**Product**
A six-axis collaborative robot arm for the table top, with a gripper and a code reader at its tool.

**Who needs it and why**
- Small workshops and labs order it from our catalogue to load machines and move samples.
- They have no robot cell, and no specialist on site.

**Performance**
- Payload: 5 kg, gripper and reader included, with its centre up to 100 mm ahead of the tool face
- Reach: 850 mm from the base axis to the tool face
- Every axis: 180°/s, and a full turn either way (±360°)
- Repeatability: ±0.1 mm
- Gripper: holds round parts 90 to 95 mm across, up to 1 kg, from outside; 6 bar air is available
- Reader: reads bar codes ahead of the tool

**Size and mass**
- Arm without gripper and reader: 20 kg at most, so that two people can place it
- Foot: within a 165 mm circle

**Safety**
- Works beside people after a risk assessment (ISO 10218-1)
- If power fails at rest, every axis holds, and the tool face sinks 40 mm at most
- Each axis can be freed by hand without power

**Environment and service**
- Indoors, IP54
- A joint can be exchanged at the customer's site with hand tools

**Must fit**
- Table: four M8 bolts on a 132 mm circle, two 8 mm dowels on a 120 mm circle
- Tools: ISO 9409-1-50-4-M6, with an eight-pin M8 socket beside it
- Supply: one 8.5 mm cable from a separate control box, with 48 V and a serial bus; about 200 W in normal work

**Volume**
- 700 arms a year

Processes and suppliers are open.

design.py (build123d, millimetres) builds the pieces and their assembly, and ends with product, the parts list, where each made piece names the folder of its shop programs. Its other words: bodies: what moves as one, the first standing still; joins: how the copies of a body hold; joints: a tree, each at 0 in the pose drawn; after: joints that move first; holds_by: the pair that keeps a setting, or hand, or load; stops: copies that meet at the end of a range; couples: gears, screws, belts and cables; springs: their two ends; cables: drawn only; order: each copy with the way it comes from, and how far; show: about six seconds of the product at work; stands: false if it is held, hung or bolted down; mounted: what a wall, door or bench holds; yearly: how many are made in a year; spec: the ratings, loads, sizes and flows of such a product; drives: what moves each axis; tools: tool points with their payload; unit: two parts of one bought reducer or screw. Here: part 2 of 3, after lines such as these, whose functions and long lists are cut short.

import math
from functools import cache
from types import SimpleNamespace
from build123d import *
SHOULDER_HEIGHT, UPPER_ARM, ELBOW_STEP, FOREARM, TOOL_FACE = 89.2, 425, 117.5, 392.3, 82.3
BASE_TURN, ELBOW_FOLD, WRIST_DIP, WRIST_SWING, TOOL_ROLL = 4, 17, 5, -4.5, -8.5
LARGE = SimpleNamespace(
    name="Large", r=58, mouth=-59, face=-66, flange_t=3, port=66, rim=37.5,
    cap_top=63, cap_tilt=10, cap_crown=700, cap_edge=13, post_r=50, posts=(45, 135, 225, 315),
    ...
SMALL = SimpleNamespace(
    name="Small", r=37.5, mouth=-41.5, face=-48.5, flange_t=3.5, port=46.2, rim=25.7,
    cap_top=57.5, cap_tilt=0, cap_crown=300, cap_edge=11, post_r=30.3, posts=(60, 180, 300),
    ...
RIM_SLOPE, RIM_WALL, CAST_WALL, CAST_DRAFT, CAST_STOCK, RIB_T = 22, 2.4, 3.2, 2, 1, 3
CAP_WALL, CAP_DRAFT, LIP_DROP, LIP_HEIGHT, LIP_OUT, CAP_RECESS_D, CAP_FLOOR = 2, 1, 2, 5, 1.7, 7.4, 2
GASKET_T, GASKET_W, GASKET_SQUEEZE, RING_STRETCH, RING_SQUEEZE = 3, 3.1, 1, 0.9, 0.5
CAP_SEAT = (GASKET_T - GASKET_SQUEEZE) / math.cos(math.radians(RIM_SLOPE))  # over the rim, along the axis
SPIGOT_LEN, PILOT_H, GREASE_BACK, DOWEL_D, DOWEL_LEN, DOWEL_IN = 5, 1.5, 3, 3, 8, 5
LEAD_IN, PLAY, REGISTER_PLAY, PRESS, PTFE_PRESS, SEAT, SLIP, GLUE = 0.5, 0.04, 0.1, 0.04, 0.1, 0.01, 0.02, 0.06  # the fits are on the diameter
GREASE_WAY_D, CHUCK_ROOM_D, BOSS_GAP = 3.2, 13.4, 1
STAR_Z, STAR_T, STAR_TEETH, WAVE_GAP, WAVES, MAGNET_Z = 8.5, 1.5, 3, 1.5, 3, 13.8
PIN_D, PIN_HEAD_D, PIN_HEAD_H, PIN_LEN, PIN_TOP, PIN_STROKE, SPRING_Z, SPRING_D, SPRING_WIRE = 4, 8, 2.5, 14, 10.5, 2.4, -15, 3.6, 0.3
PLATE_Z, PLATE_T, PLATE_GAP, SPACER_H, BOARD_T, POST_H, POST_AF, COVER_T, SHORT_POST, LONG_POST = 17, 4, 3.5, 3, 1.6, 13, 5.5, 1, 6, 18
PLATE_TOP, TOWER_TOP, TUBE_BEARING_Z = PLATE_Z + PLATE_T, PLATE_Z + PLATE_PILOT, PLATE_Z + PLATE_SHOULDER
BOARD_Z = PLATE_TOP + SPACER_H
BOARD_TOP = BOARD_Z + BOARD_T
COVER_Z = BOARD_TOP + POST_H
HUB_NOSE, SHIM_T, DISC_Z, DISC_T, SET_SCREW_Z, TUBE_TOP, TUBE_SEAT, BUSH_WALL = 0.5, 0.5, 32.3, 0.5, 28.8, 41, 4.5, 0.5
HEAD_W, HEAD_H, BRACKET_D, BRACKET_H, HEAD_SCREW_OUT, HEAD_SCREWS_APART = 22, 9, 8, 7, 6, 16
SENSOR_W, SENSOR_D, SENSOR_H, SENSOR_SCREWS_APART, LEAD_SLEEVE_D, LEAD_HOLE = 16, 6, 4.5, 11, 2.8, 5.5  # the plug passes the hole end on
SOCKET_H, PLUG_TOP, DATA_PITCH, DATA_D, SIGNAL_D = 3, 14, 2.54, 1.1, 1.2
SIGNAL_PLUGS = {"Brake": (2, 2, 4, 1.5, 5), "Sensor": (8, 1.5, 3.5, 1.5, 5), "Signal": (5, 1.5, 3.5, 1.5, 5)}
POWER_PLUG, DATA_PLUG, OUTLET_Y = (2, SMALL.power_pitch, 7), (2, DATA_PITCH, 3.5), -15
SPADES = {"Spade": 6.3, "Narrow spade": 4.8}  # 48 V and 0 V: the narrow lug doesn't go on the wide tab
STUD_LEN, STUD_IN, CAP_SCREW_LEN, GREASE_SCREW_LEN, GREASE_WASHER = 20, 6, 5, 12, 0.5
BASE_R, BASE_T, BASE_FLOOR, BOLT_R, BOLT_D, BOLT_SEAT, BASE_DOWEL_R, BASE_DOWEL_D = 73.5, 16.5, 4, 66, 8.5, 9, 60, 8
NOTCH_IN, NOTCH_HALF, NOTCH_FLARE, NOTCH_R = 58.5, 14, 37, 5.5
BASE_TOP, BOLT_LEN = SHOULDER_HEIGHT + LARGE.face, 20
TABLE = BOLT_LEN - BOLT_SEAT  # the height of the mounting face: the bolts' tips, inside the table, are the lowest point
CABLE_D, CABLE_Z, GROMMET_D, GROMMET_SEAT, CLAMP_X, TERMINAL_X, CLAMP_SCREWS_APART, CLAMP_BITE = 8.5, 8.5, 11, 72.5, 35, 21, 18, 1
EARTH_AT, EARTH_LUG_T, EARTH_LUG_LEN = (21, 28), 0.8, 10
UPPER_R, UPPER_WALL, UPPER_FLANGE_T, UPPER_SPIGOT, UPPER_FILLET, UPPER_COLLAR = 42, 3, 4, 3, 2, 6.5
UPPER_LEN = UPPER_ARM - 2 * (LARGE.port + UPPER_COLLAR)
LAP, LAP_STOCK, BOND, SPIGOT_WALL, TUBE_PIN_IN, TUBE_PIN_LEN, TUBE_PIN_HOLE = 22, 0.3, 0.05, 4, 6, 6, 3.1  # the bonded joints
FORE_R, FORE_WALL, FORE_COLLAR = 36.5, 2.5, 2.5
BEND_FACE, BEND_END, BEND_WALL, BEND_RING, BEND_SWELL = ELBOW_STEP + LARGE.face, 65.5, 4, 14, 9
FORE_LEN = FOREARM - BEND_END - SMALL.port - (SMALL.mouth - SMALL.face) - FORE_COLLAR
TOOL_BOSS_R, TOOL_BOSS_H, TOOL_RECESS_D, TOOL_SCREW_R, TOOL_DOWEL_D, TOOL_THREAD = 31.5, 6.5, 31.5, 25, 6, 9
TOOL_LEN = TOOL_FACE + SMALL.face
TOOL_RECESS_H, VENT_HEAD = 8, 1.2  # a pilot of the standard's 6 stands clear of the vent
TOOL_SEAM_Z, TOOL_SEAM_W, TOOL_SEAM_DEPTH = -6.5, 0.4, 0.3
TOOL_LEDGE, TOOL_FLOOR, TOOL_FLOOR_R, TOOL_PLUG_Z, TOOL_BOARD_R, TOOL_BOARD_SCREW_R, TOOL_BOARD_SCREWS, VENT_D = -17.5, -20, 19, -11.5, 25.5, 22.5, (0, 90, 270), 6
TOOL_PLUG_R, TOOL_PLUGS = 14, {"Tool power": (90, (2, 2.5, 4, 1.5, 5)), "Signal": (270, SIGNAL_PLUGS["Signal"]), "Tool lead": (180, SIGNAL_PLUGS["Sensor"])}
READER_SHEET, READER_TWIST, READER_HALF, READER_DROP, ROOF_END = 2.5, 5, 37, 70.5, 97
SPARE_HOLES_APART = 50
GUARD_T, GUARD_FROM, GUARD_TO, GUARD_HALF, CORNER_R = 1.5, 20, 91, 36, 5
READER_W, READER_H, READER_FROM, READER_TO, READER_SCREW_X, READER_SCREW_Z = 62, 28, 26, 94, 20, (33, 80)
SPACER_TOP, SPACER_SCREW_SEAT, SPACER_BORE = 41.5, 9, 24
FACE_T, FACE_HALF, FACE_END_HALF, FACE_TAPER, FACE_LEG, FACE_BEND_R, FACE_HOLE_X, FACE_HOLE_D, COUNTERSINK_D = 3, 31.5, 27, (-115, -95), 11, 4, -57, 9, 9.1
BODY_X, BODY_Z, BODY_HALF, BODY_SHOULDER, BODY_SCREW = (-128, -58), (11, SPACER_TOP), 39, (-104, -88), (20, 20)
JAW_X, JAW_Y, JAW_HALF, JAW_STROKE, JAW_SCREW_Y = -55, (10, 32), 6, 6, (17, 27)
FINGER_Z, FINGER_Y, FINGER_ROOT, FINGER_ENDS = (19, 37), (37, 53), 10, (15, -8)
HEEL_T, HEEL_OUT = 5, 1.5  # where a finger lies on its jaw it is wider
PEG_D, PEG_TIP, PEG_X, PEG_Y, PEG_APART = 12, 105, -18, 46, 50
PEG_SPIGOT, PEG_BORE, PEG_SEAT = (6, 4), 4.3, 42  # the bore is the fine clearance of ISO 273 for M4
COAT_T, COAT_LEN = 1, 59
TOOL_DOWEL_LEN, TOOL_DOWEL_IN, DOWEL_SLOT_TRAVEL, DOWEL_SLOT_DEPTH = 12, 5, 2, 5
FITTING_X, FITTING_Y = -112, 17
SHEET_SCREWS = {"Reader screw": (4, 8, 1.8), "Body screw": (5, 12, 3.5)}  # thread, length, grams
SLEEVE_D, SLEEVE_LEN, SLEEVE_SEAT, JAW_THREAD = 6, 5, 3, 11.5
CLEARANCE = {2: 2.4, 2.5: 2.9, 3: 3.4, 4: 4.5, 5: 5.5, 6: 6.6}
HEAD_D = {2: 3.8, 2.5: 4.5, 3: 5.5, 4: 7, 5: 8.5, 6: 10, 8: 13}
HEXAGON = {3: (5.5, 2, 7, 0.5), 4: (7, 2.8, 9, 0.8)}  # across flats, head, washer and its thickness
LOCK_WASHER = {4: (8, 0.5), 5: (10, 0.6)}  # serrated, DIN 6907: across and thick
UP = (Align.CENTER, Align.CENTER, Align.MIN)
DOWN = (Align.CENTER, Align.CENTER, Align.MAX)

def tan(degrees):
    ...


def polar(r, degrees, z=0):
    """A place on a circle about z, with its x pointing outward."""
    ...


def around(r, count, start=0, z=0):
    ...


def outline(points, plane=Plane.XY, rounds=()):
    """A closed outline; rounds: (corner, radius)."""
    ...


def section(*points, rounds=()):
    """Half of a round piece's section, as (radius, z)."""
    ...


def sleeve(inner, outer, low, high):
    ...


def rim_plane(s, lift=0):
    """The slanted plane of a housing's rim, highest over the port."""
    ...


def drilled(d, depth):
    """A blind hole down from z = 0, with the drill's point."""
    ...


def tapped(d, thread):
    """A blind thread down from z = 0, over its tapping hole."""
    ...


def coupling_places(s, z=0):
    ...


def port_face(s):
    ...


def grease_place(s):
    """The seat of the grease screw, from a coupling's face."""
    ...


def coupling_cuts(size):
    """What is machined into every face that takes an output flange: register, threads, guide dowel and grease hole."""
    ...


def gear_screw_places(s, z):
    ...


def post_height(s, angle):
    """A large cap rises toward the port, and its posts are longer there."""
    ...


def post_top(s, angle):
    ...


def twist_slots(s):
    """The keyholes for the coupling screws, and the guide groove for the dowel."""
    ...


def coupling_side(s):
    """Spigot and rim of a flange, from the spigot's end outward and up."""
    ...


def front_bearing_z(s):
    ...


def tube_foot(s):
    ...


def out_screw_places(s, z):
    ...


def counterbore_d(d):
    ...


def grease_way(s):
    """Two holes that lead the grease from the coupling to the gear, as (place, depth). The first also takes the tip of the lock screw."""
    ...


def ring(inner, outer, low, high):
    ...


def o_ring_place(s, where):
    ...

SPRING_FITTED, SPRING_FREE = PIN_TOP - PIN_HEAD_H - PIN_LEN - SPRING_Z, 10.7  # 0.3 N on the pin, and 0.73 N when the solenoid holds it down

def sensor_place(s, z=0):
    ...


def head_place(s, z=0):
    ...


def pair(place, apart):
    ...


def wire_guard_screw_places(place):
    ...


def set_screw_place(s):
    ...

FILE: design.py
def wire_bush(s):
    """Keeps the wires off the edge of the output flange's hole."""
    bore, end = s.tube_bore / 2 - 0.2, s.face - SPIGOT_LEN
    outer = s.tube_bore / 2 + BUSH_WALL + 0.2
    with BuildPart() as part:
        revolve(section((bore, tube_foot(s)), (outer, tube_foot(s)), (outer, end), (outer + 1, end), (outer + 1, end - 0.8), (bore, end - 0.8), rounds=[(5, 0.6)]), Axis.Z)
    return part.part


def contact_places(ways, pitch):
    return [(0, (k - (ways - 1) / 2) * pitch) for k in range(ways)]


def socket(ways, pitch, depth, height=SOCKET_H, top=PLUG_TOP):
    """A pin header with a wall that keys its plug."""
    with BuildPart() as part:
        Box(depth, ways * pitch, height, align=UP)
        with Locations((0.4 - depth / 2, 0)):
            Box(0.8, (ways - 1) * pitch, 0.7 * top, align=UP)
        with Locations(*contact_places(ways, pitch)):
            Cylinder(pitch / 7, 0.7 * top, align=UP)
    return part.part


def plug(ways, pitch, depth, height=SOCKET_H, top=PLUG_TOP):
    with BuildPart() as part:
        with Locations((0, 0, height)):
            Box(depth, ways * pitch, top - height, align=UP)
        with Locations((0.4 - depth / 2, 0)):
            Box(0.9, (ways - 1) * pitch + 0.1, top, align=UP, mode=Mode.SUBTRACT)
        with Locations(*contact_places(ways, pitch)):
            Cylinder(pitch / 7, 0.7 * top + 0.5, align=UP, mode=Mode.SUBTRACT)
    return part.part


def spade_tab(width):
    with BuildPart() as part:
        Box(7, 3, SOCKET_H, align=UP)
        Box(width, 0.8, SOCKET_H + 8, align=UP)
    return part.part


def spade_lug(width):
    with BuildPart() as part:
        with Locations((0, 0, SOCKET_H)):
            Box(width + 2.2, 4, 8.5, align=UP)
            Cylinder(2, PLUG_TOP - SOCKET_H, align=UP)
            Box(width, 0.75, 8.1, align=UP, mode=Mode.SUBTRACT)
    return part.part


# Base


def base_outline():
    return [(BASE_R - 0.5, 0), (BASE_R, 0.5), (BASE_R, BASE_T - 0.5), (BASE_R - 0.5, BASE_T), (LARGE.r, BASE_T), (LARGE.r, BASE_TOP - 0.3), (LARGE.r - 0.3, BASE_TOP)]


def notch_corners():
    far = BASE_R + 8
    wide = NOTCH_HALF + (far - NOTCH_IN) * tan(NOTCH_FLARE)
    return [(far, wide), (NOTCH_IN, NOTCH_HALF), (NOTCH_IN, -NOTCH_HALF), (far, -wide)]


def base_screw_places(z):
    return [*pair(Pos(CLAMP_X, 0, z), CLAMP_SCREWS_APART), *pair(Pos(TERMINAL_X, 0, z), CLAMP_SCREWS_APART + 6)]


def make_base_plate():
    with BuildPart() as part:
        revolve(section((0, 0), *base_outline(), (LARGE.spigot_r, BASE_TOP), (LARGE.spigot_r, BASE_FLOOR), (0, BASE_FLOOR)), Axis.Z)
        for place in around(0, 4, 45, BOLT_SEAT):
            extrude(outline(notch_corners(), Plane(place), [(1, NOTCH_R), (2, NOTCH_R)]), BASE_T - BOLT_SEAT, mode=Mode.SUBTRACT)
        with Locations(*around(BOLT_R, 4, 45)):
            Hole(BOLT_D / 2)
        with Locations(*[place * Rot(180, 0, 0) for place in around(BASE_DOWEL_R, 2, 90)]):
            add(drilled(BASE_DOWEL_D, 8), mode=Mode.SUBTRACT)
        with Locations(Pos(GROMMET_SEAT, 0, CABLE_Z) * Rot(0, 90, 0)):
            Cylinder(7, 2, align=UP, mode=Mode.SUBTRACT)
            Cylinder(GROMMET_D / 2, 10, align=DOWN, mode=Mode.SUBTRACT)
            Cylinder(CABLE_D / 2 + 0.25, GROMMET_SEAT - LARGE.spigot_r + 1, align=DOWN, mode=Mode.SUBTRACT)
        with Locations(*base_screw_places(BASE_FLOOR), Pos(*EARTH_AT, BASE_FLOOR)):
            Cylinder(1.5, BASE_FLOOR, align=DOWN, mode=Mode.SUBTRACT)
        with Locations((0, 0, BASE_TOP)):
            add(coupling_cuts("Large"), mode=Mode.SUBTRACT)
    return part.part


def make_cable_grommet():
    with BuildPart() as part:
        revolve(section((CABLE_D / 2, -9), (GROMMET_D / 2 + 0.3, -9), (GROMMET_D / 2 + 0.3, 0), (6.8, 0), (6.8, 2), (CABLE_D / 2, 2), rounds=[(4, 1)]), Axis.Z)
    return part.part


def make_cable_clamp():
    """A saddle that squeezes the supply cable against the floor."""
    with BuildPart() as part:
        Box(7, CLAMP_SCREWS_APART + 7, 2.5, align=UP)
        Box(7, CABLE_D + 3, CABLE_Z - BASE_FLOOR + CABLE_D / 2 + 1.5, align=UP)
        with BuildSketch(Plane.YZ):
            SlotCenterToCenter(2 * (CABLE_Z - BASE_FLOOR - CLAMP_BITE), CABLE_D, rotation=90)
        extrude(amount=4, both=True, mode=Mode.SUBTRACT)
        with Locations(*pair(Pos(), CLAMP_SCREWS_APART)):
            Hole(CLEARANCE[3] / 2)
    return part.part


def make_earth_lug():
    """On a spot that is masked from the anodising."""
    with BuildPart() as part:
        Cylinder(3, EARTH_LUG_T, align=UP)
        with Locations((-EARTH_LUG_LEN / 2, 0)):
            Box(EARTH_LUG_LEN, 3, EARTH_LUG_T, align=UP)
        with Locations((2.5 - EARTH_LUG_LEN, 0)):
            Box(5, 3.5, 3, align=UP)
        Hole(1.6)
    return part.part


def make_base_connector():
    """Where the supply cable meets the four wires and the earth lead."""
    with BuildPart() as part:
        Box(8, CLAMP_SCREWS_APART + 13, 2.5, align=UP)
        Box(12, 17, 10, align=UP)
        with Locations(*pair(Pos(), CLAMP_SCREWS_APART + 6)):
            Hole(CLEARANCE[3] / 2)
    return part.part


# Arms


def tube_pin_places(r, length):
    """A cross pin near each end clocks the tube while its bond cures."""
    return [Pos(0, 0, z) * Rot(0, -90, 0) * Pos(0, 0, r) for z in (TUBE_PIN_IN, length - TUBE_PIN_IN)]


def tube_lap(bore):
    """From a tube's end inward: bored to size for its spigot, out of the bore as drawn."""
    lap = bore + LAP_STOCK
    return [(lap + LEAD_IN, 0), (lap, LEAD_IN), (lap, LAP + 1), (bore, LAP + 2)]


def arm_tube(r, wall, length):
    lap = tube_lap(r - wall)
    with BuildPart() as part:
        revolve(section((r, 0), (r, length), *[(bore, length - z) for bore, z in lap], *lap[::-1]), Axis.Z)
        with Locations(*tube_pin_places(r, length)):
            Cylinder(TUBE_PIN_HOLE / 2, wall + 2, align=DOWN, mode=Mode.SUBTRACT)
    return part.part


def make_upper_tube():
    return arm_tube(UPPER_R, UPPER_WALL, UPPER_LEN)


def make_forearm_tube():
    return arm_tube(FORE_R, FORE_WALL, FORE_LEN)


UPPER_SPIGOT_R = UPPER_R - UPPER_WALL + LAP_STOCK - BOND
UPPER_BORE_R = UPPER_R - UPPER_WALL - SPIGOT_WALL
UPPER_PIN = Pos(0, 0, UPPER_COLLAR + TUBE_PIN_IN) * Rot(0, -90, 0) * Pos(0, 0, UPPER_R)


def upper_flange_outside():
    """Register, rim, collar, and the spigot that is bonded into the tube."""
    register, top = LARGE.spigot_r - REGISTER_PLAY / 2, UPPER_COLLAR + LAP
    return [(register - LEAD_IN, -UPPER_SPIGOT), (register, LEAD_IN - UPPER_SPIGOT), (register, 0), (LARGE.r, 0), (LARGE.r, UPPER_FLANGE_T), (UPPER_R, UPPER_FLANGE_T),
            (UPPER_R, UPPER_COLLAR), (UPPER_SPIGOT_R, UPPER_COLLAR), (UPPER_SPIGOT_R, top - LEAD_IN), (UPPER_SPIGOT_R - LEAD_IN, top)]


def upper_dowel_places():
    """One on each side, so that the flange serves at both ends."""
    return around(LARGE.screw_r, 2)


def make_upper_flange():
    with BuildPart() as part:
        revolve(section(*upper_flange_outside(), (UPPER_BORE_R, UPPER_COLLAR + LAP), (UPPER_BORE_R, -UPPER_SPIGOT), rounds=[(5, UPPER_FILLET)]), Axis.Z)
        with Locations(*coupling_places(LARGE)):
            Hole(CLEARANCE[4] / 2)
        with Locations(*upper_dowel_places()):
            Hole(DOWEL_D / 2 + 0.1)
        with Locations(UPPER_PIN):
            Cylinder(DOWEL_D / 2 - 0.01, 10, align=DOWN, mode=Mode.SUBTRACT)
    return part.part


def bend_section(degrees, wall=0):
    """A circle across the bend, from a point on its throat to one on its back."""
    cos, sin = math.cos(math.radians(degrees)), math.sin(math.radians(degrees))
    throat = Vector(BEND_END - (BEND_END - LARGE.r) * cos, 0, BEND_FACE - (BEND_FACE - FORE_R) * sin)
    back = Vector(BEND_END - (BEND_END + LARGE.r) * cos, 0, BEND_FACE - (BEND_FACE + FORE_R) * sin - BEND_SWELL * sin**2 * cos)
    across = throat - back
    with BuildSketch(Plane((throat + back) / 2, x_dir=across, z_dir=(-across.Z, 0, across.X))) as sketch:
        Circle(across.length / 2 - wall)
    return sketch.sketch


FORE_BORE_R = FORE_R - FORE_WALL - SPIGOT_WALL
FORE_SPIGOT_R = FORE_R - FORE_WALL + LAP_STOCK - BOND


@cache
def bend_skin():
    """With the stock on its face and its spigot."""
    with BuildPart() as skin:
        loft([bend_section(degrees) for degrees in range(0, 91, 15)])
        with Locations((0, 0, BEND_FACE)):
            Cylinder(LARGE.r, CAST_STOCK, align=UP)
        with Locations(Pos(BEND_END, 0, 0) * Rot(0, 90, 0) * Rot(0, 0, 180)):
            Cylinder(FORE_SPIGOT_R + CAST_STOCK, LAP + CAST_STOCK, align=UP)
    return skin.part


@cache
def bend_room(prints=5):
    with BuildPart() as room:
        loft([bend_section(degrees, BEND_WALL + (FORE_WALL - 0.3) * (degrees / 90) ** 4) for degrees in range(0, 91, 15)])
        split(bisect_by=Plane.XY.offset(BEND_FACE - BEND_RING), keep=Keep.BOTTOM)
        fillet(room.faces().filter_by(Plane.XY).sort_by(Axis.Z)[-1].edges(), 4)
        with Locations((0, 0, BEND_FACE - BEND_RING - 2)):
            Cylinder(LARGE.spigot_r - CAST_STOCK, BEND_RING + 2 + prints, align=UP)
        with Locations(Pos(BEND_END - 1, 0, 0) * Rot(0, 90, 0)):
            Cylinder(FORE_BORE_R - 0.5, LAP + 1 + prints, align=UP)
    return room.part


BEND_COUPLING = Pos(0, 0, BEND_FACE) * Rot(0, 0, 180)
BEND_PIN = Pos(BEND_END + TUBE_PIN_IN, 0, FORE_R)


def make_elbow_bend():
    with BuildPart() as part:
        add(bend_skin())
        add(bend_room(), mode=Mode.SUBTRACT)
        split(bisect_by=Plane.XY.offset(BEND_FACE), keep=Keep.BOTTOM)
        end = BEND_END + LAP
        revolve(outline([(BEND_END, FORE_SPIGOT_R), (end - LEAD_IN, FORE_SPIGOT_R), (end, FORE_SPIGOT_R - LEAD_IN), (end, 0), (end + 5, 0), (end + 5, FORE_R - 0.5), (BEND_END, FORE_R - 0.5)]), Axis.X, mode=Mode.SUBTRACT)
        with Locations(BEND_COUPLING):
            add(coupling_cuts("Large"), mode=Mode.SUBTRACT)
        with Locations(BEND_PIN):
            Cylinder(DOWEL_D / 2 - 0.01, 10, align=DOWN, mode=Mode.SUBTRACT)
    return part.part


FORE_COLLAR_TOP = SMALL.mouth + FORE_COLLAR
FORE_NECK_R, FORE_NECK_BORE_R = 26, 22
FORE_PIN = Pos(0, 0, FORE_COLLAR_TOP + TUBE_PIN_IN) * Rot(0, 90, 0) * Pos(0, 0, FORE_R)


def forearm_flange_outside():
    s, top = SMALL, FORE_COLLAR_TOP + LAP
    return coupling_side(s) + [(FORE_NECK_R, s.face + s.flange_t), (FORE_NECK_R, s.mouth), (FORE_R, s.mouth), (FORE_R, FORE_COLLAR_TOP), (FORE_SPIGOT_R, FORE_COLLAR_TOP), (FORE_SPIGOT_R, top - LEAD_IN), (FORE_SPIGOT_R - LEAD_IN, top)]


def forearm_flange_bore():
    return [(FORE_BORE_R, FORE_COLLAR_TOP + LAP), (FORE_BORE_R, FORE_COLLAR_TOP + 1), (FORE_NECK_BORE_R, FORE_COLLAR_TOP + 1), (FORE_NECK_BORE_R, SMALL.face - SPIGOT_LEN)]


def make_forearm_flange():
    with BuildPart() as part:
        revolve(section(*forearm_flange_outside(), *forearm_flange_bore()), Axis.Z)
        extrude(twist_slots(SMALL), SMALL.flange_t, mode=Mode.SUBTRACT)
        with Locations(grease_way(SMALL)[0][0]):  # for the lock screw
            Cylinder(GREASE_WAY_D / 2, SMALL.spigot_r - FORE_NECK_BORE_R + 1, align=DOWN, mode=Mode.SUBTRACT)
        with Locations(FORE_PIN):
            Cylinder(DOWEL_D / 2 - 0.01, 10, align=DOWN, mode=Mode.SUBTRACT)
    return part.part


# Tool flange: z = 0 is its coupling face, and the tool face lies below


def tool_flange_outside():
    r, step = SMALL.r, TOOL_BOSS_H - TOOL_LEN
    return [(TOOL_BOSS_R - LEAD_IN, -TOOL_LEN), (TOOL_BOSS_R, LEAD_IN - TOOL_LEN), (TOOL_BOSS_R, step), (r - 1.5, step), (r, step + 1.5), (r, -0.3), (r - 0.3, 0)]


def tool_flange_room():
    return [(SMALL.spigot_r + LEAD_IN, 0), (SMALL.spigot_r, -LEAD_IN), (SMALL.spigot_r, TOOL_LEDGE), (TOOL_FLOOR_R, TOOL_LEDGE), (TOOL_FLOOR_R, TOOL_FLOOR), (VENT_D / 2, TOOL_FLOOR)]


def tool_flange_recess():
    r = TOOL_RECESS_D / 2
    return [(r + LEAD_IN, -TOOL_LEN), (r, LEAD_IN - TOOL_LEN), (r, TOOL_RECESS_H - TOOL_LEN), (VENT_D / 2, TOOL_RECESS_H - TOOL_LEN)]


TOOL_SEAM = TOOL_SEAM_Z - TOOL_SEAM_W / 2, TOOL_SEAM_Z + TOOL_SEAM_W / 2
TOOL_SOCKET = Pos(0.5 - SMALL.r, 0, TOOL_PLUG_Z) * Rot(0, -90, 0)


def make_tool_flange():
    with BuildPart() as part:
        revolve(section(*tool_flange_outside(), *tool_flange_room(), *tool_flange_recess()[::-1]), Axis.Z)
        revolve(sleeve(SMALL.r - TOOL_SEAM_DEPTH, SMALL.r + 1, *TOOL_SEAM), Axis.Z, mode=Mode.SUBTRACT)
        add(coupling_cuts("Small"), mode=Mode.SUBTRACT)
        with Locations(*[place * Rot(180, 0, 0) for place in around(TOOL_SCREW_R, 4, 45, -TOOL_LEN)]):
            add(tapped(6, TOOL_THREAD), mode=Mode.SUBTRACT)
        with Locations(polar(TOOL_SCREW_R, 180, -TOOL_LEN) * Rot(180, 0, 0)):
            add(drilled(TOOL_DOWEL_D, 6), mode=Mode.SUBTRACT)
        with Locations(*[polar(TOOL_BOARD_SCREW_R, a, TOOL_LEDGE) for a in TOOL_BOARD_SCREWS]):
            add(tapped(2.5, 5.5), mode=Mode.SUBTRACT)
        with Locations(TOOL_SOCKET):
            Cylinder(5, 2, align=UP, mode=Mode.SUBTRACT)
            Cylinder(4, SMALL.r - SMALL.spigot_r + 1, align=DOWN, mode=Mode.SUBTRACT)
    return part.part


def make_tool_board():
    with BuildPart() as part:
        Cylinder(TOOL_BOARD_R, BOARD_T, align=UP)
        with Locations(*[polar(TOOL_BOARD_SCREW_R, a) for a in TOOL_BOARD_SCREWS]):
            Hole(1.35)
    return part.part


def make_tool_socket():
    """Eight-pin M8 socket, screwed into the flange."""
    with BuildPart() as part:
        revolve(section((0, -9), (4, -9), (4, 0), (4.7, 0), (4.7, 2), (4, 2), (4, 9), (2.9, 9), (2.9, 4), (0, 4)), Axis.Z)
    return part.part


def make_vent_plug():
    with BuildPart() as part:
        revolve(section((0, -6), (VENT_D / 2, -6), (VENT_D / 2, 0), (5.5, 0), (5.5, VENT_HEAD), (2.5, VENT_HEAD), (2.5, 0.6), (0, 0.6), rounds=[(4, 0.8)]), Axis.Z)
    return part.part


def make_cable_tie():
    low, high = SMALL.face + SMALL.flange_t + 0.3, SMALL.mouth - 0.2
    with BuildPart() as part:
        revolve(sleeve(SMALL.r - 0.1, SMALL.r + 1, low, high), Axis.Z)
        with Locations((SMALL.r + 3.2, 0, (low + high) / 2 + 0.8)):
            Box(5.5, 7, 6)
        with Locations((SMALL.r + 6, 0, (low + high) / 2 + 0.8)):
            Box(3, 3.5, 3.2, mode=Mode.SUBTRACT)  # the window of its pawl
    return part.part


# Gripper


def tool_screw_places(z, turn=0):
    return around(TOOL_SCREW_R, 4, 45 + turn, z)


def bent(points, radius, t, plane):
    """The edge of a bent sheet: points run along its outside, turning left at each corner."""
    with BuildSketch(plane) as edge:
        with BuildLine():
            FilletPolyline(*points, radius=radius + t)
            offset(amount=t, side=Side.LEFT)
        make_face()
    return edge.sketch


def reader_bracket_holes():
    """For the spacer's pilot, its dowel and its screws, and four spare ones round it, as (place, diameter)."""
    return [(Pos(0, 0, READER_SHEET), TOOL_RECESS_D + 0.5), (polar(TOOL_SCREW_R, 270 - READER_TWIST, READER_SHEET), TOOL_DOWEL_D + 0.3),
            *[(place, CLEARANCE[6]) for place in tool_screw_places(READER_SHEET, -READER_TWIST)],
            *[(place, CLEARANCE[4]) for side in (-1, 1) for place in pair(Pos(side * SPARE_HOLES_APART / 2, 0, READER_SHEET), SPARE_HOLES_APART)]]


def make_reader_bracket():
    """Clamped under the spacer; its foot is the roof over the code reader."""
    with BuildPart() as part:
        extrude(bent([(-READER_DROP - READER_SHEET, ROOF_END), (-READER_DROP - READER_SHEET, 0), (READER_HALF, 0)], READER_SHEET, READER_SHEET, Plane.YZ), READER_HALF, both=True)
        fillet(part.edges().filter_by(Axis.Z).group_by(Axis.Y)[-1] + part.edges().filter_by(Axis.Y).group_by(Axis.Z)[-1], CORNER_R)
        for place, d in reader_bracket_holes():
            with Locations(place):
                Hole(d / 2, READER_SHEET)
        with Locations(*reader_screw_places(-READER_DROP, 1)):
            Hole(CLEARANCE[4] / 2, READER_SHEET)
    return part.part


READER_FLOOR, GUARD_TOP = -READER_DROP - READER_SHEET - READER_H, -READER_DROP - READER_SHEET - 0.3


def reader_screw_places(y, way):
    """Two screws through the roof, and two through the guard's floor."""
    return [Pos(side * READER_SCREW_X, y, READER_SCREW_Z[way < 0]) * Rot(-90 * way, 0, 0) for side in (-1, 1)]


def make_reader_guard():
    top, floor = GUARD_TOP, READER_FLOOR - GUARD_T
    with BuildPart() as part:
        extrude(bent([(-GUARD_HALF, top), (-GUARD_HALF, floor), (GUARD_HALF, floor), (GUARD_HALF, top)], GUARD_T, GUARD_T, Plane.XY.offset(GUARD_FROM)), GUARD_TO - GUARD_FROM, dir=(0, 0, 1))
        with Locations(*reader_screw_places(floor, -1)):
            Hole(CLEARANCE[4] / 2, GUARD_T)
    return part.part


def make_code_reader():
    with BuildPart() as part:
        with Locations((0, READER_FLOOR + READER_H / 2, READER_FROM)):
            Box(READER_W, READER_H, READER_TO - READER_FROM, align=UP)
        fillet(part.edges(), 2.5)
        with Locations((0, READER_FLOOR + 19, READER_TO)):
            Box(READER_W - 6, 13, 1.5, align=DOWN, mode=Mode.SUBTRACT)
        with Locations(*reader_screw_places(READER_FLOOR + READER_H, 1), *reader_screw_places(READER_FLOOR, -1)):
            Cylinder(2, 8, align=DOWN, mode=Mode.SUBTRACT)
    return part.part


def make_reader_window():
    with BuildPart() as part:
        with Locations((0, READER_FLOOR + 19, READER_TO - 1.5)):
            Box(READER_W - 6, 13, 1, align=UP)
    return part.part


def make_reader_plug():
    with BuildPart() as part:
        revolve(section((0, 4.5), (2.85, 4.5), (2.85, 9), (4, 9), (4, 3), (5.2, 3), (5.2, 12), (4.5, 12), (3.5, 24), (0, 24)), Axis.Z)
    return part.part


def gripper_spacer_outline():
    pilot = TOOL_RECESS_D / 2 - PLAY / 2
    return [(pilot - LEAD_IN, -3), (pilot, LEAD_IN - 3), (pilot, READER_SHEET), (FACE_HALF, READER_SHEET), (FACE_HALF, SPACER_TOP)]


def dowel_slot():
    """It runs toward the axis: the pilot centres the spacer, and the tool flange's dowel only clocks it."""
    with BuildSketch(Plane.XY.offset(READER_SHEET)) as slot:
        with Locations(polar(TOOL_SCREW_R, 270)):
            SlotCenterToCenter(DOWEL_SLOT_TRAVEL, TOOL_DOWEL_D + PLAY)
    return slot.sketch


def make_gripper_spacer():
    with BuildPart() as part:
        revolve(section(*gripper_spacer_outline(), (SPACER_BORE / 2, SPACER_TOP), (SPACER_BORE / 2, -3)), Axis.Z)
        with Locations(*tool_screw_places(SPACER_TOP)):
            CounterBoreHole(CLEARANCE[6] / 2, counterbore_d(6) / 2, SPACER_TOP - SPACER_SCREW_SEAT)
        with Locations(*around(TOOL_SCREW_R, 4, z=SPACER_TOP)):
            add(tapped(4, 11), mode=Mode.SUBTRACT)
        extrude(dowel_slot(), DOWEL_SLOT_DEPTH, mode=Mode.SUBTRACT)
    return part.part


FACE_TOP, FACE_X = SPACER_TOP + FACE_T, BODY_X[0] - FACE_T


def body_screw_places(x):
    return pair(Pos(x, 0, BODY_SCREW[1]) * Rot(0, -90, 0), 2 * BODY_SCREW[0])


def face_plate_shape(end):
    """Seen from the front, out to x = end."""
    with BuildSketch() as shape:
        with BuildLine():
            Polyline((0, FACE_HALF), (FACE_TAPER[1], FACE_HALF), (FACE_TAPER[0], FACE_END_HALF), (end, FACE_END_HALF), (end, -FACE_END_HALF), (FACE_TAPER[0], -FACE_END_HALF), (FACE_TAPER[1], -FACE_HALF), (0, -FACE_HALF))
            ThreePointArc((0, -FACE_HALF), (FACE_HALF, 0), (0, FACE_HALF))
        make_face()
    return shape.sketch


def make_face_plate():
    with BuildPart() as part:
        extrude(bent([(FACE_HALF + 1, FACE_TOP), (FACE_X, FACE_TOP), (FACE_X, FACE_LEG)], FACE_BEND_R, FACE_T, Plane.XZ), FACE_HALF + 1, both=True)
        extrude(face_plate_shape(FACE_X - 1), FACE_TOP + 1, mode=Mode.INTERSECT)
        fillet(part.edges().filter_by(Axis.X).group_by(Axis.Z)[0], CORNER_R)
        with Locations(*around(TOOL_SCREW_R, 4, z=FACE_TOP)):
            CounterSinkHole(CLEARANCE[4] / 2, COUNTERSINK_D / 2, counter_sink_angle=90)
        with Locations((FACE_HOLE_X, 0, FACE_TOP)):
            Hole(FACE_HOLE_D / 2)
        with Locations(*body_screw_places(FACE_X)):
            Hole(CLEARANCE[5] / 2, FACE_T)
    return part.part


JAW_Z = sum(FINGER_Z) / 2


def jaw_slot(play):
    """The T-slot in which the jaws run, as (x, z)."""
    x, neck, wide = BODY_X[1], JAW_HALF + play, JAW_HALF + 3 + play
    return [(JAW_X, JAW_Z - neck), (JAW_X, JAW_Z + neck), (x - 4 + play, JAW_Z + neck), (x - 4 + play, JAW_Z + wide), (x - 10 - play, JAW_Z + wide), (x - 10 - play, JAW_Z - wide), (x - 4 + play, JAW_Z - wide), (x - 4 + play, JAW_Z - neck)]


def fitting_places():
    return pair(Pos(FITTING_X, 0, BODY_Z[0]) * Rot(180, 0, 0), 2 * FITTING_Y)


def make_gripper_body():
    """Screwed to the face plate's leg, with its front lying against the plate."""
    side = [(BODY_X[0], FACE_END_HALF), (BODY_SHOULDER[0], FACE_END_HALF), (BODY_SHOULDER[1], BODY_HALF), (BODY_X[1], BODY_HALF)]
    with BuildPart() as part:
        extrude(outline(side + [(x, -y) for x, y in side[::-1]], Plane.XY.offset(BODY_Z[0])), BODY_Z[1] - BODY_Z[0], dir=(0, 0, 1))
        chamfer(part.edges().filter_by(Axis.Y).group_by(Axis.X)[0].sort_by(Axis.Z)[-1], 3)
        for way in (1, -1):
            extrude(outline(jaw_slot(0.03), Plane.XZ.offset(way * JAW_Y[0])), JAW_Y[1] - JAW_Y[0] + JAW_STROKE, dir=(0, -way, 0), mode=Mode.SUBTRACT)
        with Locations(*body_screw_places(BODY_X[0]), *fitting_places()):
            Cylinder(2.5, 10, align=DOWN, mode=Mode.SUBTRACT)
    return part.part


def jaw_screw_places(x):
    return [Pos(x, y, JAW_Z) * Rot(0, 90, 0) for y in JAW_SCREW_Y]


def make_gripper_jaw():
    with BuildPart() as part:
        extrude(outline(jaw_slot(0), Plane.XZ.offset(-JAW_Y[0])), JAW_Y[1] - JAW_Y[0], dir=(0, 1, 0))
        with Locations(*jaw_screw_places(JAW_X)):
            Cylinder(2, JAW_THREAD, align=DOWN, mode=Mode.SUBTRACT)
            Cylinder(SLEEVE_D / 2, SLEEVE_SEAT, align=DOWN, mode=Mode.SUBTRACT)
    return part.part


def make_centring_sleeve():
    """Half in the jaw and half in the finger, it carries the twist of the grip."""
    with BuildPart() as part:
        Cylinder(SLEEVE_D / 2 - 0.005, SLEEVE_LEN)
        chamfer(part.edges().filter_by(GeomType.CIRCLE), 0.3)
        Hole(2.1)
    return part.part

def finger_shape(end, way):
    """way: 1 for the upper finger, -1 for the lower one, which is mirrored about y = 0 and shorter."""
    root = JAW_X + FINGER_ROOT
    corners = [(JAW_X, JAW_Y[0] + 1), (root, JAW_Y[0] + 1), (root, FINGER_Y[0]), (end, FINGER_Y[0]), (end, FINGER_Y[1]), (JAW_X, FINGER_Y[1])]
    return outline([(x, way * y) for x, y in corners], Plane.XY.offset(FINGER_Z[0] - HEEL_OUT), [(2, 5.5)])


def finger(end, pegs, way):
    with BuildPart() as part:
        extrude(finger_shape(end, way), FINGER_Z[1] - FINGER_Z[0] + 2 * HEEL_OUT, dir=(0, 0, 1))
        for z, side in zip(FINGER_Z, (Align.MAX, Align.MIN)):
            with Locations((JAW_X + HEEL_T, 0, z)):
                Box(end - JAW_X, 3 * FINGER_Y[1], 2 * HEEL_OUT, align=(Align.MIN, Align.CENTER, side), mode=Mode.SUBTRACT)
        with Locations(*[(x, way * PEG_Y, FINGER_Z[1]) for x in pegs]):
            Cylinder(PEG_SPIGOT[0] / 2, PEG_SPIGOT[1] + 0.5, align=DOWN, mode=Mode.SUBTRACT)
            Hole(2)
        with Locations(*[Pos(JAW_X, way * y, JAW_Z) * Rot(0, 90, 0) for y in JAW_SCREW_Y]):
            Cylinder(CLEARANCE[4] / 2, FINGER_ROOT, align=UP, mode=Mode.SUBTRACT)
            add(drilled(SLEEVE_D, SLEEVE_SEAT), rotation=(180, 0, 0), mode=Mode.SUBTRACT)
    return part.part


UPPER_PEGS, LOWER_PEGS = (PEG_X - PEG_APART / 2, PEG_X + PEG_APART / 2), (PEG_X,)


def make_upper_finger():
    return finger(FINGER_ENDS[0], UPPER_PEGS, 1)


def make_lower_finger():
    return finger(FINGER_ENDS[1], LOWER_PEGS, -1)


def peg_outline():
    spigot, length = (PEG_SPIGOT[0] - PLAY) / 2, PEG_TIP - FINGER_Z[1]
    return [(spigot - 0.3, -PEG_SPIGOT[1]), (spigot, 0.3 - PEG_SPIGOT[1]), (spigot, 0), (PEG_D / 2, 0), (PEG_D / 2, length - 1), (PEG_D / 2 - 1, length)]


def make_gripper_pin():
    bore, way = counterbore_d(4) / 2, PEG_BORE / 2
    with BuildPart() as part:
        revolve(section(*peg_outline(), (bore, PEG_TIP - FINGER_Z[1]), (bore, PEG_SEAT), (way, PEG_SEAT), (way, -PEG_SPIGOT[1])), Axis.Z)
    return part.part


def pin_coat():
    """A rubber sleeve, glued on; it ends at the pin's chamfer."""
    bore, outer, high = (PEG_D + GLUE) / 2, PEG_D / 2 + COAT_T, PEG_TIP - FINGER_Z[1] - 1
    with BuildPart() as part:
        revolve(section((bore, high - COAT_LEN), (outer, high - COAT_LEN), (outer, high - LEAD_IN), (outer - LEAD_IN, high), (bore, high)), Axis.Z)
    return part.part


def make_air_fitting():
    with BuildPart() as part:
        with BuildSketch():
            RegularPolygon(4, 6, major_radius=False)
        extrude(amount=5)
        revolve(section((0, -4), (2.5, -4), (2.5, 0), (3.8, 0), (3.8, 12), (2.5, 12), (2.5, 13), (4, 13), (4, 15), (0, 15)), Axis.Z)
        Hole(1.25)
    return part.part


# Standard parts


def cap_screw(d, length):
    with BuildPart() as part:
        Cylinder(HEAD_D[d] / 2, d, align=UP)
        Cylinder(d / 2, length, align=DOWN)
        with BuildSketch(Plane.XY.offset(d)):
            RegularPolygon(0.45 * d, 6)
        extrude(amount=-0.55 * d, mode=Mode.SUBTRACT)
    return part.part


def sheet_screw(name):
    """Through thin sheet a screw stretches too little to stay tight, so it has a captive locking washer."""
    d, length, _ = SHEET_SCREWS[name]
    across, t = LOCK_WASHER[d]
    with BuildPart() as part:
        Cylinder(across / 2, t, align=UP)
        with Locations((0, 0, t)):
            add(cap_screw(d, length))
    return part.part


def torx_screw(length, washer=0):
    """M3 with a T10 socket; washer: the thickness of a captive sealing washer."""
    with BuildPart() as part:
        Cylinder(HEAD_D[3] / 2, 3 + washer, align=UP)
        chamfer(part.edges().sort_by(Axis.Z)[-1], 0.3)
        if washer:
            Cylinder(2.9, washer, align=UP)
        Cylinder(1.5, length - washer, align=DOWN)
        with BuildSketch(Plane.XY.offset(3 + washer)):
            Circle(1.4)
            with PolarLocations(1.55, 6):
                Circle(0.55, mode=Mode.SUBTRACT)
        extrude(amount=-1.2, mode=Mode.SUBTRACT)
    return part.part


def countersunk_screw(d, length):
    with BuildPart() as part:
        revolve(section((0, 0), (1.12 * d, 0), (d / 2, -0.62 * d), (d / 2, -length), (0, -length)), Axis.Z)
        with BuildSketch():
            RegularPolygon(0.36 * d, 6)
        extrude(amount=-0.44 * d, mode=Mode.SUBTRACT)
    return part.part


def coupling_screw(s):
    """Hexagon screw with a captive washer."""
    flats, head, washer, t = HEXAGON[s.screw]
    with BuildPart() as part:
        Cylinder(washer / 2, t, align=UP)
        Cylinder(s.screw / 2, s.screw_len - t, align=DOWN)
        with BuildSketch(Plane.XY.offset(t)):
            RegularPolygon(flats / 2, 6, major_radius=False, rotation=30)
        extrude(amount=head)
    return part.part


def dowel(d, length, align=UP):
    with BuildPart() as part:
        Cylinder(d / 2, length, align=align)
        chamfer(part.edges().filter_by(GeomType.CIRCLE), 0.3)
    return part.part


def bearing_ring(sizes, outer):
    bore, outside, width = sizes
    between = bore / 2 + 0.16 * (outside - bore)
    return ring(between + 0.2, outside / 2, 0, width) if outer else ring(bore / 2, between, 0, width)


# Where everything stands. A housing's frame and its output's frame share the joint's axis.
def next_housing(output):
    return output * Pos(0, 0, SMALL.face) * port_face(SMALL).inverse()


BASE = Pos(0, 0, TABLE) * Rot(0, 0, BASE_TURN - 90)
J1 = Pos(0, 0, TABLE + SHOULDER_HEIGHT) * Rot(0, 0, 180)
O1 = BASE * Pos(0, 0, SHOULDER_HEIGHT)
O2 = J1 * port_face(LARGE) * Pos(0, 0, -LARGE.face)
J2 = O2 * Rot(0, 0, 180)
UPPER = J2 * port_face(LARGE)
J3 = J2 * Pos(UPPER_ARM, 0, 0) * Rot(0, 0, 180)
BEND = J3 * Pos(0, 0, -ELBOW_STEP) * Rot(0, 0, ELBOW_FOLD)
O3 = BEND * BEND_COUPLING * Pos(0, 0, -LARGE.face)
FORE = BEND * Pos(BEND_END, 0, 0) * Rot(0, 90, 0)
J4 = BEND * Pos(FOREARM, 0, 0) * Rot(0, 180, 0)
FORE_END = J4 * port_face(SMALL) * Pos(0, 0, -SMALL.face)
O4 = J4 * Rot(0, 0, ELBOW_FOLD + WRIST_DIP)
J5 = next_housing(O4)
O5 = J5 * Rot(0, 0, 90 + WRIST_SWING)
J6 = next_housing(O5)
O6 = J6 * Rot(0, 0, 180 - TOOL_ROLL)
TOOL = O6 * Pos(0, 0, SMALL.face)
GRIPPER = O6 * Pos(0, 0, -TOOL_FACE) * Rot(180, 0, 0) * Rot(0, 0, -90)
READER = GRIPPER * Rot(0, 0, READER_TWIST)

# sense: 1 where the output moves and the housing stands, -1 where the housing moves; angle: what the controller reads as drawn
AXES = [SimpleNamespace(name=name, s=s, frame=frame, out=out, on=on, moves=moves, sense=sense, angle=angle, colour=colour) for name, s, frame, out, on, moves, sense, angle, colour in (
    ("base", LARGE, J1, O1, "base", "shoulder link", -1, -BASE_TURN, "green"),
    ("shoulder", LARGE, J2, O2, "shoulder link", "upper arm", -1, -90, "green"),
    ("elbow", LARGE, J3, O3, "upper arm", "forearm", 1, ELBOW_FOLD - 180, "green"),
    ("wrist 1", SMALL, J4, O4, "forearm", "wrist 1 link", 1, ELBOW_FOLD + WRIST_DIP, "green"),
    ("wrist 2", SMALL, J5, O5, "wrist 1 link", "wrist 2 link", 1, 90 + WRIST_SWING, "blue"),
    ("wrist 3", SMALL, J6, O6, "wrist 2 link", "tool", 1, -TOOL_ROLL, "blue"))]
PLACES, BODIES, JOINS, SPRINGS, STOPS, CABLES = {}, {"base": []}, [], [], [], []


def put(piece, body, *places):
    """Notes where copies of a piece stand and which body carries them; gives their names."""
    known = PLACES.setdefault(piece, [])
    names = [f"{piece}-{len(known) + k + 1}" for k in range(len(places))]
    known += places
    BODIES.setdefault(body, []).extend(names)
    return names


def join(how, these, those):
    """Joins each of these to the one other copy, or to its partner among several."""
    JOINS.extend([a, b, how] for a, b in zip(these, those if len(those) > 1 else those * len(these)))


def point(frame, *at):
    return [round(v, 3) for v in (frame * Pos(*at)).position] if at else [round(v, 3) for v in frame.position]


def way(frame, *along):
    return [round(v, 6) for v in (frame * Pos(*(along or (0, 0, 1)))).position - frame.position]


def step(names, frame, along, travel):
    return {"put": names, "from": way(frame, *along), "travel": travel}


def group(name, first, *steps):
    return {"group": name, "steps": [{"put": first}, *steps]}


def twist_on(name, flange, s, carries_flange):
    """The screws' heads pass through the keyholes, and a twist brings them to the slots' ends. They are then tightened crosswise from the side, with an
    open-ended torque spanner 3 thick, while the slide ring is parked: M4 to 1.2 and 2.4 N m, M3 to 0.5 and 1 N m."""
    sign = 1 if carries_flange else -1
    return {**step([f"@{name}"], flange, (0, 0, sign), 30), "turn": {"at": point(flange), "axis": way(flange), "angle": -sign * s.twist}}


ABOVE, BELOW = (0, 0, 1), (0, 0, -1)
FLIP = Rot(180, 0, 0)


def plug_place(s, y):
    return Pos(s.plug_x, y, BOARD_TOP)


def signal_place(s, kind):
    return polar(*s.signal_plugs[kind], BOARD_TOP)


def spade_places(s, y):
    return dict(zip(SPADES, pair(plug_place(s, y), s.power_pitch)))


def lay_module(a):
    """One joint module, built aside from its housing outward; notes the steps that close it once it is wired."""
    s, j, o, n = a.s, a.frame, a.out, a.s.name
    fixed, output = (a.on, a.moves)[::a.sense]
    a.fixed, a.output, spin, brake = fixed, output, f"{a.name} rotor", f"{a.name} brake"

    a.housing = put(f"{n} housing", fixed, j)
    a.stator = put(f"{n} stator", fixed, j)
    gear = put(f"{n} roller outer ring", fixed, j) + put(f"{n} roller inner ring", output, o) + put(f"{n} circular spline", output, o)
    flexspline, a.wave = put(f"{n} flexspline", fixed, j), put(f"{n} wave generator", spin, j)
    lip = put(f"{n} output seal", output, o)
    rim_ring, face_ring = put(f"{n} rim O-ring", fixed, j * o_ring_place(s, "rim")), put(f"{n} face O-ring", output, o * o_ring_place(s, "face"))
    a.driven = gear[2:] if a.sense > 0 else flexspline
    gear_screws = put(f"{n} gear screw", fixed, *[j * p * FLIP for p in gear_screw_places(s, s.gear_step)])
    shaft = put(f"{n} motor shaft", spin, j)
    inner = put(f"{n} shaft bearing inner ring", spin, j * Pos(0, 0, s.gear_back), j * Pos(0, 0, front_bearing_z(s)))
    outer = put(f"{n} shaft bearing outer ring", fixed, j * Pos(0, 0, s.gear_back)) + put(f"{n} shaft bearing outer ring", output, j * Pos(0, 0, front_bearing_z(s)))
    slide = put(f"{n} slide ring", fixed, j)
    a.flange, tube, bush = put(f"{n} output flange", output, o), put(f"{n} wire tube", output, o), put(f"{n} wire bush", output, o)
    out_screws = put(f"{n} flange screw", output, *[o * p * FLIP for p in out_screw_places(s, s.out_screw_seat)])
    hub, a.rotor = put(f"{n} rotor hub", spin, j), put(f"{n} rotor", spin, j)
    washer, clip_shim, clip = put(f"{n} wave washer", spin, j), put(f"{n} clutch shim", spin, j), put(f"{n} circlip", spin, j)
    star = put(f"{n} brake star", f"{a.name} star", j * Rot(0, 0, s.pin_at + 180 / STAR_TEETH) * Pos(0, 0, STAR_Z))
    a.clutch = washer + star
    magnet = put(f"{n} encoder magnet", spin, j)
    join("glue", a.stator + outer[:1], a.housing)  # the rear bearing holds the shaft both ways; the front one floats
    join("glue", a.rotor + magnet, hub)
    join("press", a.wave + hub + inner, shaft)
    join("press", lip, gear[2:])
    join("press", slide, a.housing)  # a push fit: it is parked higher until the coupling is tight, and then slid down
    join("press", tube + bush, a.flange)
    join("snap", clip, hub)

    pin_line = j * polar(s.pin_r, s.pin_at)
    spring, pin = put("Brake spring", fixed, pin_line * Pos(0, 0, SPRING_Z)), put("Brake pin", brake, pin_line * Pos(0, 0, PIN_TOP))
    solenoid, plunger = put("Solenoid", fixed, pin_line * Pos(0, 0, PLATE_TOP)), put("Solenoid plunger", brake, pin_line * Pos(0, 0, PLATE_TOP))
    pin_bush = put("Brake pin bush", fixed, pin_line) if s is LARGE else []
    join("press", pin_bush, a.housing)
    SPRINGS.append({"copy": spring[0], "from": [fixed, point(pin_line, 0, 0, SPRING_Z)], "to": [brake, point(pin_line, 0, 0, SPRING_Z + SPRING_FITTED)]})
    STOPS.extend({"joint": brake, "at": at, "between": plunger + solenoid} for at in (0, -PIN_STROKE))

    plate = put(f"{n} cooling plate", fixed, j * Pos(0, 0, PLATE_Z))
    rear = put(f"{n} tube bearing inner ring", output, j * Pos(0, 0, TUBE_BEARING_Z)) + put(f"{n} tube bearing outer ring", fixed, j * Pos(0, 0, TUBE_BEARING_Z))
    edge = j * Pos(s.flat, 0, PLATE_Z) * Rot(0, 180, 0)
    guard, guard_screws = put("Wire guard", fixed, edge), put("Wire guard screw", fixed, *wire_guard_screw_places(edge))
    sensor = put("Motor sensor", fixed, j * sensor_place(s, PLATE_Z))
    sensor_screws = put("Sensor screw", fixed, *pair(j * sensor_place(s, PLATE_TOP), SENSOR_SCREWS_APART))
    pad = put(f"{n} gap pad", fixed, j * Pos(s.pad[0], 0, PLATE_TOP - 0.15))
    spacers = put("Board spacer", fixed, *[j * polar(s.post_r, p, PLATE_TOP) for p in s.posts])
    board = put(f"{n} drive board", fixed, j * Pos(0, 0, BOARD_Z))
    studs = put("Board stud", fixed, *[j * polar(s.post_r, p, TOWER_TOP - STUD_IN + STUD_LEN) for p in s.posts])
    posts = put("Board post", fixed, *[j * polar(s.post_r, p, BOARD_TOP) for p in s.posts])
    join("press", rear[1:], plate)
    join("glue", pad, plate)

    sockets, inner_plugs, line_plugs = [], [], []

    def connect(kind, place, plugs, halves=("socket", "plug")):
        """A socket on the board, and its plug unless this joint leaves it free."""
        sockets.extend(put(f"{kind} {halves[0]}", fixed, j * place))
        if plugs is not None:
            plugs.extend(put(f"{kind} {halves[1]}", fixed, j * place))
            join("press", plugs[-1:], sockets[-1:])  # held by its sprung contacts, and pulled by hand

    connect(f"{n} motor", plug_place(s, s.motor_y), inner_plugs)
    for kind in SIGNAL_PLUGS:
        connect(kind, signal_place(s, kind), inner_plugs)
    for y in s.data_y:
        connect("Data", plug_place(s, y), line_plugs)
    a.fused = a.name == "elbow"  # its wire tube's set leaves by the fused outlet
    for y in s.power_y:
        if s is SMALL:
            connect("Power", plug_place(s, y), line_plugs)
        else:
            for kind, place in spade_places(s, y).items():
                connect(kind, place, None if a.fused and y == s.power_y[1] else line_plugs, ("tab", "lug"))
    if s is LARGE:
        connect("Power", plug_place(s, OUTLET_Y), line_plugs if a.fused else None)
    join("solder", sockets, board)

    clocked = j * Rot(0, 0, s.set_screw_at)  # where the rim is low and the board's parts are flat, so that a straight key reaches it
    gap_shim, disc_hub, disc = put(f"{n} shim", output, j), put(f"{n} encoder hub", output, clocked), put(f"{n} encoder disc", output, j)
    set_screw = put("Set screw", output, clocked * set_screw_place(s))
    bracket, head = put("Head bracket", fixed, j * head_place(s, PLATE_TOP)), put("Read head", fixed, j * head_place(s, PLATE_TOP + BRACKET_H))
    head_screws = put("Head screw", fixed, *pair(j * head_place(s, PLATE_TOP + BRACKET_H + HEAD_H), HEAD_SCREWS_APART))
    cover, grommet = put(f"{n} cover plate", fixed, j * Pos(0, 0, COVER_Z)), put(f"{n} wire grommet", output, j)
    cap_posts = [c for p in s.posts for c in put("Long cap post" if post_height(s, p) == LONG_POST else "Cap post", fixed, j * polar(s.post_r, p, COVER_Z + COVER_T))]
    join("glue", disc, disc_hub)
    join("press", grommet, tube)

    a.pin = put("Guide dowel", fixed, j * port_face(s) * Pos(s.screw_r, 0, -DOWEL_IN))
    # The two ports at the upper tube have no keyholes, and a shorter screw shuts their grease hole. All others get a lock screw
    port_grease = put("Grease screw", fixed, j * port_face(s) * grease_place(s)) if a.name in ("shoulder", "elbow") else []
    join("press", a.pin, a.housing)
    a.steps = [
        step(a.stator + pin_bush, j, ABOVE, 90), step([inner[0], outer[0]], j, BELOW, 60),
        group(f"{a.name} gear", gear + flexspline + a.wave + lip, step(shaft, j, ABOVE, 50), step(rim_ring, j, ABOVE, 40)), step([f"@{a.name} gear"], j, BELOW, 80), step(gear_screws, j, BELOW, 50),
        group(f"{a.name} hub", hub, step(a.rotor, j, BELOW, 25), step(washer, j, ABOVE, 15), step(star, j, ABOVE, 15), step(clip_shim, j, ABOVE, 15), step(clip, j, ABOVE, 15), step(magnet, j, ABOVE, 15)),
        step(spring, j, ABOVE, 80), step(pin, j, ABOVE, 70), step([f"@{a.name} hub"], j, ABOVE, 85),  # pressed on while the shaft's free end stands on the anvil
        step([inner[1], outer[1]], j, BELOW, 20), step(slide + face_ring, j, BELOW, 20),
        group(f"{a.name} output", a.flange, step(tube, j, ABOVE, 20), step(bush, j, BELOW, 10)), step([f"@{a.name} output"], j, BELOW, 120), step(out_screws, j, BELOW, 25),
        group(f"{a.name} plate", plate, step(rear, j, ABOVE, 10), step(sensor + guard, j, BELOW, 10), step(sensor_screws, j, ABOVE, 15), step(guard_screws, j, BELOW, 15),
              step(solenoid + plunger, j, ABOVE, 20)), step([f"@{a.name} plate"], j, ABOVE, 60),
        step(studs, j, ABOVE, 50), step(spacers, j, ABOVE, 50),  # the spacers clamp the plate, which stays put when the board comes off
        step(pad + bracket, j, ABOVE, 50), group(f"{a.name} board", board, step(sockets, j, ABOVE, 10)), step([f"@{a.name} board"], j, ABOVE, 50), step(posts, j, ABOVE, 60),
        group(f"{a.name} encoder", disc_hub, step(gap_shim, j, ABOVE, 10), step(disc, j, ABOVE, 10)), step([f"@{a.name} encoder"], j, ABOVE, 50), step(set_screw, clocked, (1, 0, 0), s.r),
        {"put": head, "path": [way(j * head_place(s), 4.5, 0, 0), way(j, 0, 0, 40)]}, step(head_screws, j, ABOVE, 50), step(inner_plugs, j, ABOVE, 50), step(cover, j, ABOVE, 30), step(cap_posts + grommet, j, ABOVE, 30),
        step(a.pin, j, (1, 0, 0), 15), *[step(port_grease, j, ABOVE, 20)] * bool(port_grease)]

    seal = put(f"{n} gasket", fixed, j * Location(rim_plane(s, -CAP_SEAT * GASKET_SQUEEZE / (GASKET_T - GASKET_SQUEEZE) / 2)))
    lid = put("Large cap" if s is LARGE else f"Small {a.colour} cap", fixed, j)
    cap_screws = put("Cap screw", fixed, *[j * polar(s.post_r, p, post_top(s, p) + CAP_FLOOR) for p in s.posts])
    band = put("Pale flat ring" if a.name == "wrist 1" else f"{n} flat ring", fixed, j)
    join("press", band, slide)  # stretched over it
    a.band = {"put": band, "in_place": "opened"}
    a.closing = [step(line_plugs, j, ABOVE, 40), step(seal, j, ABOVE, 45), step(lid, j, ABOVE, 60), step(cap_screws, j, ABOVE, 20)]


def coupling(s, face, body):
    """The screws of a twist-lock coupling, and the step that sets them."""
    return step(put(f"{s.name} coupling screw", body, *[face * p for p in coupling_places(s, s.flange_t)]), face, ABOVE, 20)


def tube_screws(face):
    """Five from each side of the tube."""
    names = put("Tube screw", "upper arm", *[face * p for p in coupling_places(LARGE, UPPER_FLANGE_T)])
    return [{"put": half, "path": [way(face, 0, 0, 20), way(face, 0, side * 80, 0)]} for half, side in ((names[:5], 1), (names[5:], -1))]


def guide(face, s, body, into):
    pin = put("Guide dowel", body, face * Pos(s.screw_r, 0, -DOWEL_IN))
    join("press", pin, into)
    return step(pin, face, ABOVE, 15)


def lock(s, face, body):
    """Once a twist-lock coupling is tight, a screw through its grease hole into the flange's spigot keeps it from turning back."""
    return step(put(f"{s.name} lock screw", body, face * grease_place(s)), face, (-1, 0, 0), 25)


def module(a, *more):
    return group(f"{a.name} module", a.housing, *a.steps, *more)


for axis in AXES:
    lay_module(axis)
A1, A2, A3, A4, A5, A6 = AXES

# Base
BASE_FACE = BASE * Pos(0, 0, BASE_TOP)
base_plate = put("Base plate", "base", BASE)
grommet = put("Cable grommet", "base", BASE * Pos(GROMMET_SEAT, 0, CABLE_Z) * Rot(0, 90, 0))
base_bolts = put("Base bolt", "base", *[BASE * p for p in around(BOLT_R, 4, 45, BOLT_SEAT)])
join("press", grommet, base_plate)
ORDER = [
    {"put": base_plate}, step(base_bolts, BASE, ABOVE, 30), step(grommet, BASE, (1, 0, 0), 20),
    step(put("Cable clamp", "base", BASE * Pos(CLAMP_X, 0, BASE_FLOOR)) + put("Base connector", "base", BASE * Pos(TERMINAL_X, 0, BASE_FLOOR)), BASE, ABOVE, 30),
    step(put("Clamp screw", "base", *[BASE * p for p in base_screw_places(BASE_FLOOR + 2.5)]), BASE, ABOVE, 30),
    step(put("Earth lug", "base", BASE * Pos(*EARTH_AT, BASE_FLOOR)), BASE, ABOVE, 30), step(put("Earth screw", "base", BASE * Pos(*EARTH_AT, BASE_FLOOR + EARTH_LUG_T)), BASE, ABOVE, 30),
    guide(BASE_FACE, LARGE, "base", base_plate), coupling(LARGE, BASE_FACE, "base"),
    module(A1, coupling(LARGE, J1 * port_face(LARGE), A1.fixed)), twist_on("base module", O1, LARGE, True), lock(LARGE, BASE_FACE, "base"),
    module(A2), twist_on("shoulder module", O2, LARGE, True), lock(LARGE, J1 * port_face(LARGE), A1.fixed)]

# Upper arm and forearm
bend = put("Elbow bend", "forearm", BEND)
fore_tube, fore_flange = put("Forearm tube", "forearm", FORE), put("Forearm flange", "forearm", FORE_END)
fore_pins = put("Tube pin", "forearm", *[FORE * p * Pos(0, 0, -TUBE_PIN_LEN) for p in tube_pin_places(FORE_R, FORE_LEN)])
join("glue", bend + fore_flange, fore_tube)
join("press", fore_pins, bend + fore_flange)
UPPER_TUBE = UPPER * Pos(0, 0, UPPER_COLLAR)
upper_tube, upper_flanges = put("Upper tube", "upper arm", UPPER_TUBE), put("Upper flange", "upper arm", UPPER, UPPER_TUBE * Pos(0, 0, UPPER_LEN + UPPER_COLLAR) * FLIP)
upper_pins = put("Tube pin", "upper arm", *[UPPER_TUBE * p * Pos(0, 0, -TUBE_PIN_LEN) for p in tube_pin_places(UPPER_R, UPPER_LEN)])
join("glue", upper_flanges, upper_tube)
join("press", upper_pins, upper_flanges)
ORDER += [
    group("upper tube", upper_flanges[:1], step(upper_tube, UPPER, ABOVE, 40), step(upper_flanges[1:], UPPER, ABOVE, 40), step(upper_pins, UPPER, (-1, 0, 0), 15)),
    step(["@upper tube"], UPPER, ABOVE, 30),
    *tube_screws(UPPER),
    module(A3), step(["@elbow module"], UPPER, ABOVE, 30),
    *tube_screws(J3 * port_face(LARGE)),
    group("forearm", bend, step(fore_tube, FORE, ABOVE, 40), step(fore_flange, FORE, ABOVE, 40), step(fore_pins, FORE, (-1, 0, 0), 15),
          guide(BEND * BEND_COUPLING, LARGE, "forearm", bend), coupling(LARGE, BEND * BEND_COUPLING, "forearm")), twist_on("forearm", O3, LARGE, False),
    lock(LARGE, BEND * BEND_COUPLING, "forearm")]

# Wrist and tool flange. The last two joints are coupled on the bench, and the last one closed there: on the folded arm no driver reaches its cap.
wrist_screws = [coupling(SMALL, axis.frame * port_face(SMALL), axis.fixed) for axis in (A4, A5, A6)]
ORDER += [
    module(A4, wrist_screws[0]), twist_on("wrist 1 module", FORE_END, SMALL, False), lock(SMALL, J4 * port_face(SMALL), A4.fixed),
    module(A5, wrist_screws[1], module(A6, wrist_screws[2]), twist_on("wrist 3 module", O5, SMALL, False), lock(SMALL, J6 * port_face(SMALL), A6.fixed), *A6.closing),
    twist_on("wrist 2 module", O4, SMALL, False), lock(SMALL, J5 * port_face(SMALL), A5.fixed)]
tool_flange, vent = put("Tool flange", "tool", TOOL), put("Vent plug", "tool", TOOL * Pos(0, 0, TOOL_RECESS_H - TOOL_LEN) * FLIP)
tool_board = put("Tool board", "tool", TOOL * Pos(0, 0, TOOL_LEDGE))
tool_sockets, tool_leads = [[put(f"{kind} {half}", "tool", TOOL * polar(TOOL_PLUG_R, angle, TOOL_LEDGE + BOARD_T))[0] for kind, (angle, _) in TOOL_PLUGS.items()] for half in ("socket", "plug")]
join("solder", tool_sockets, tool_board)
join("press", tool_leads, tool_sockets)  # held by their sprung contacts
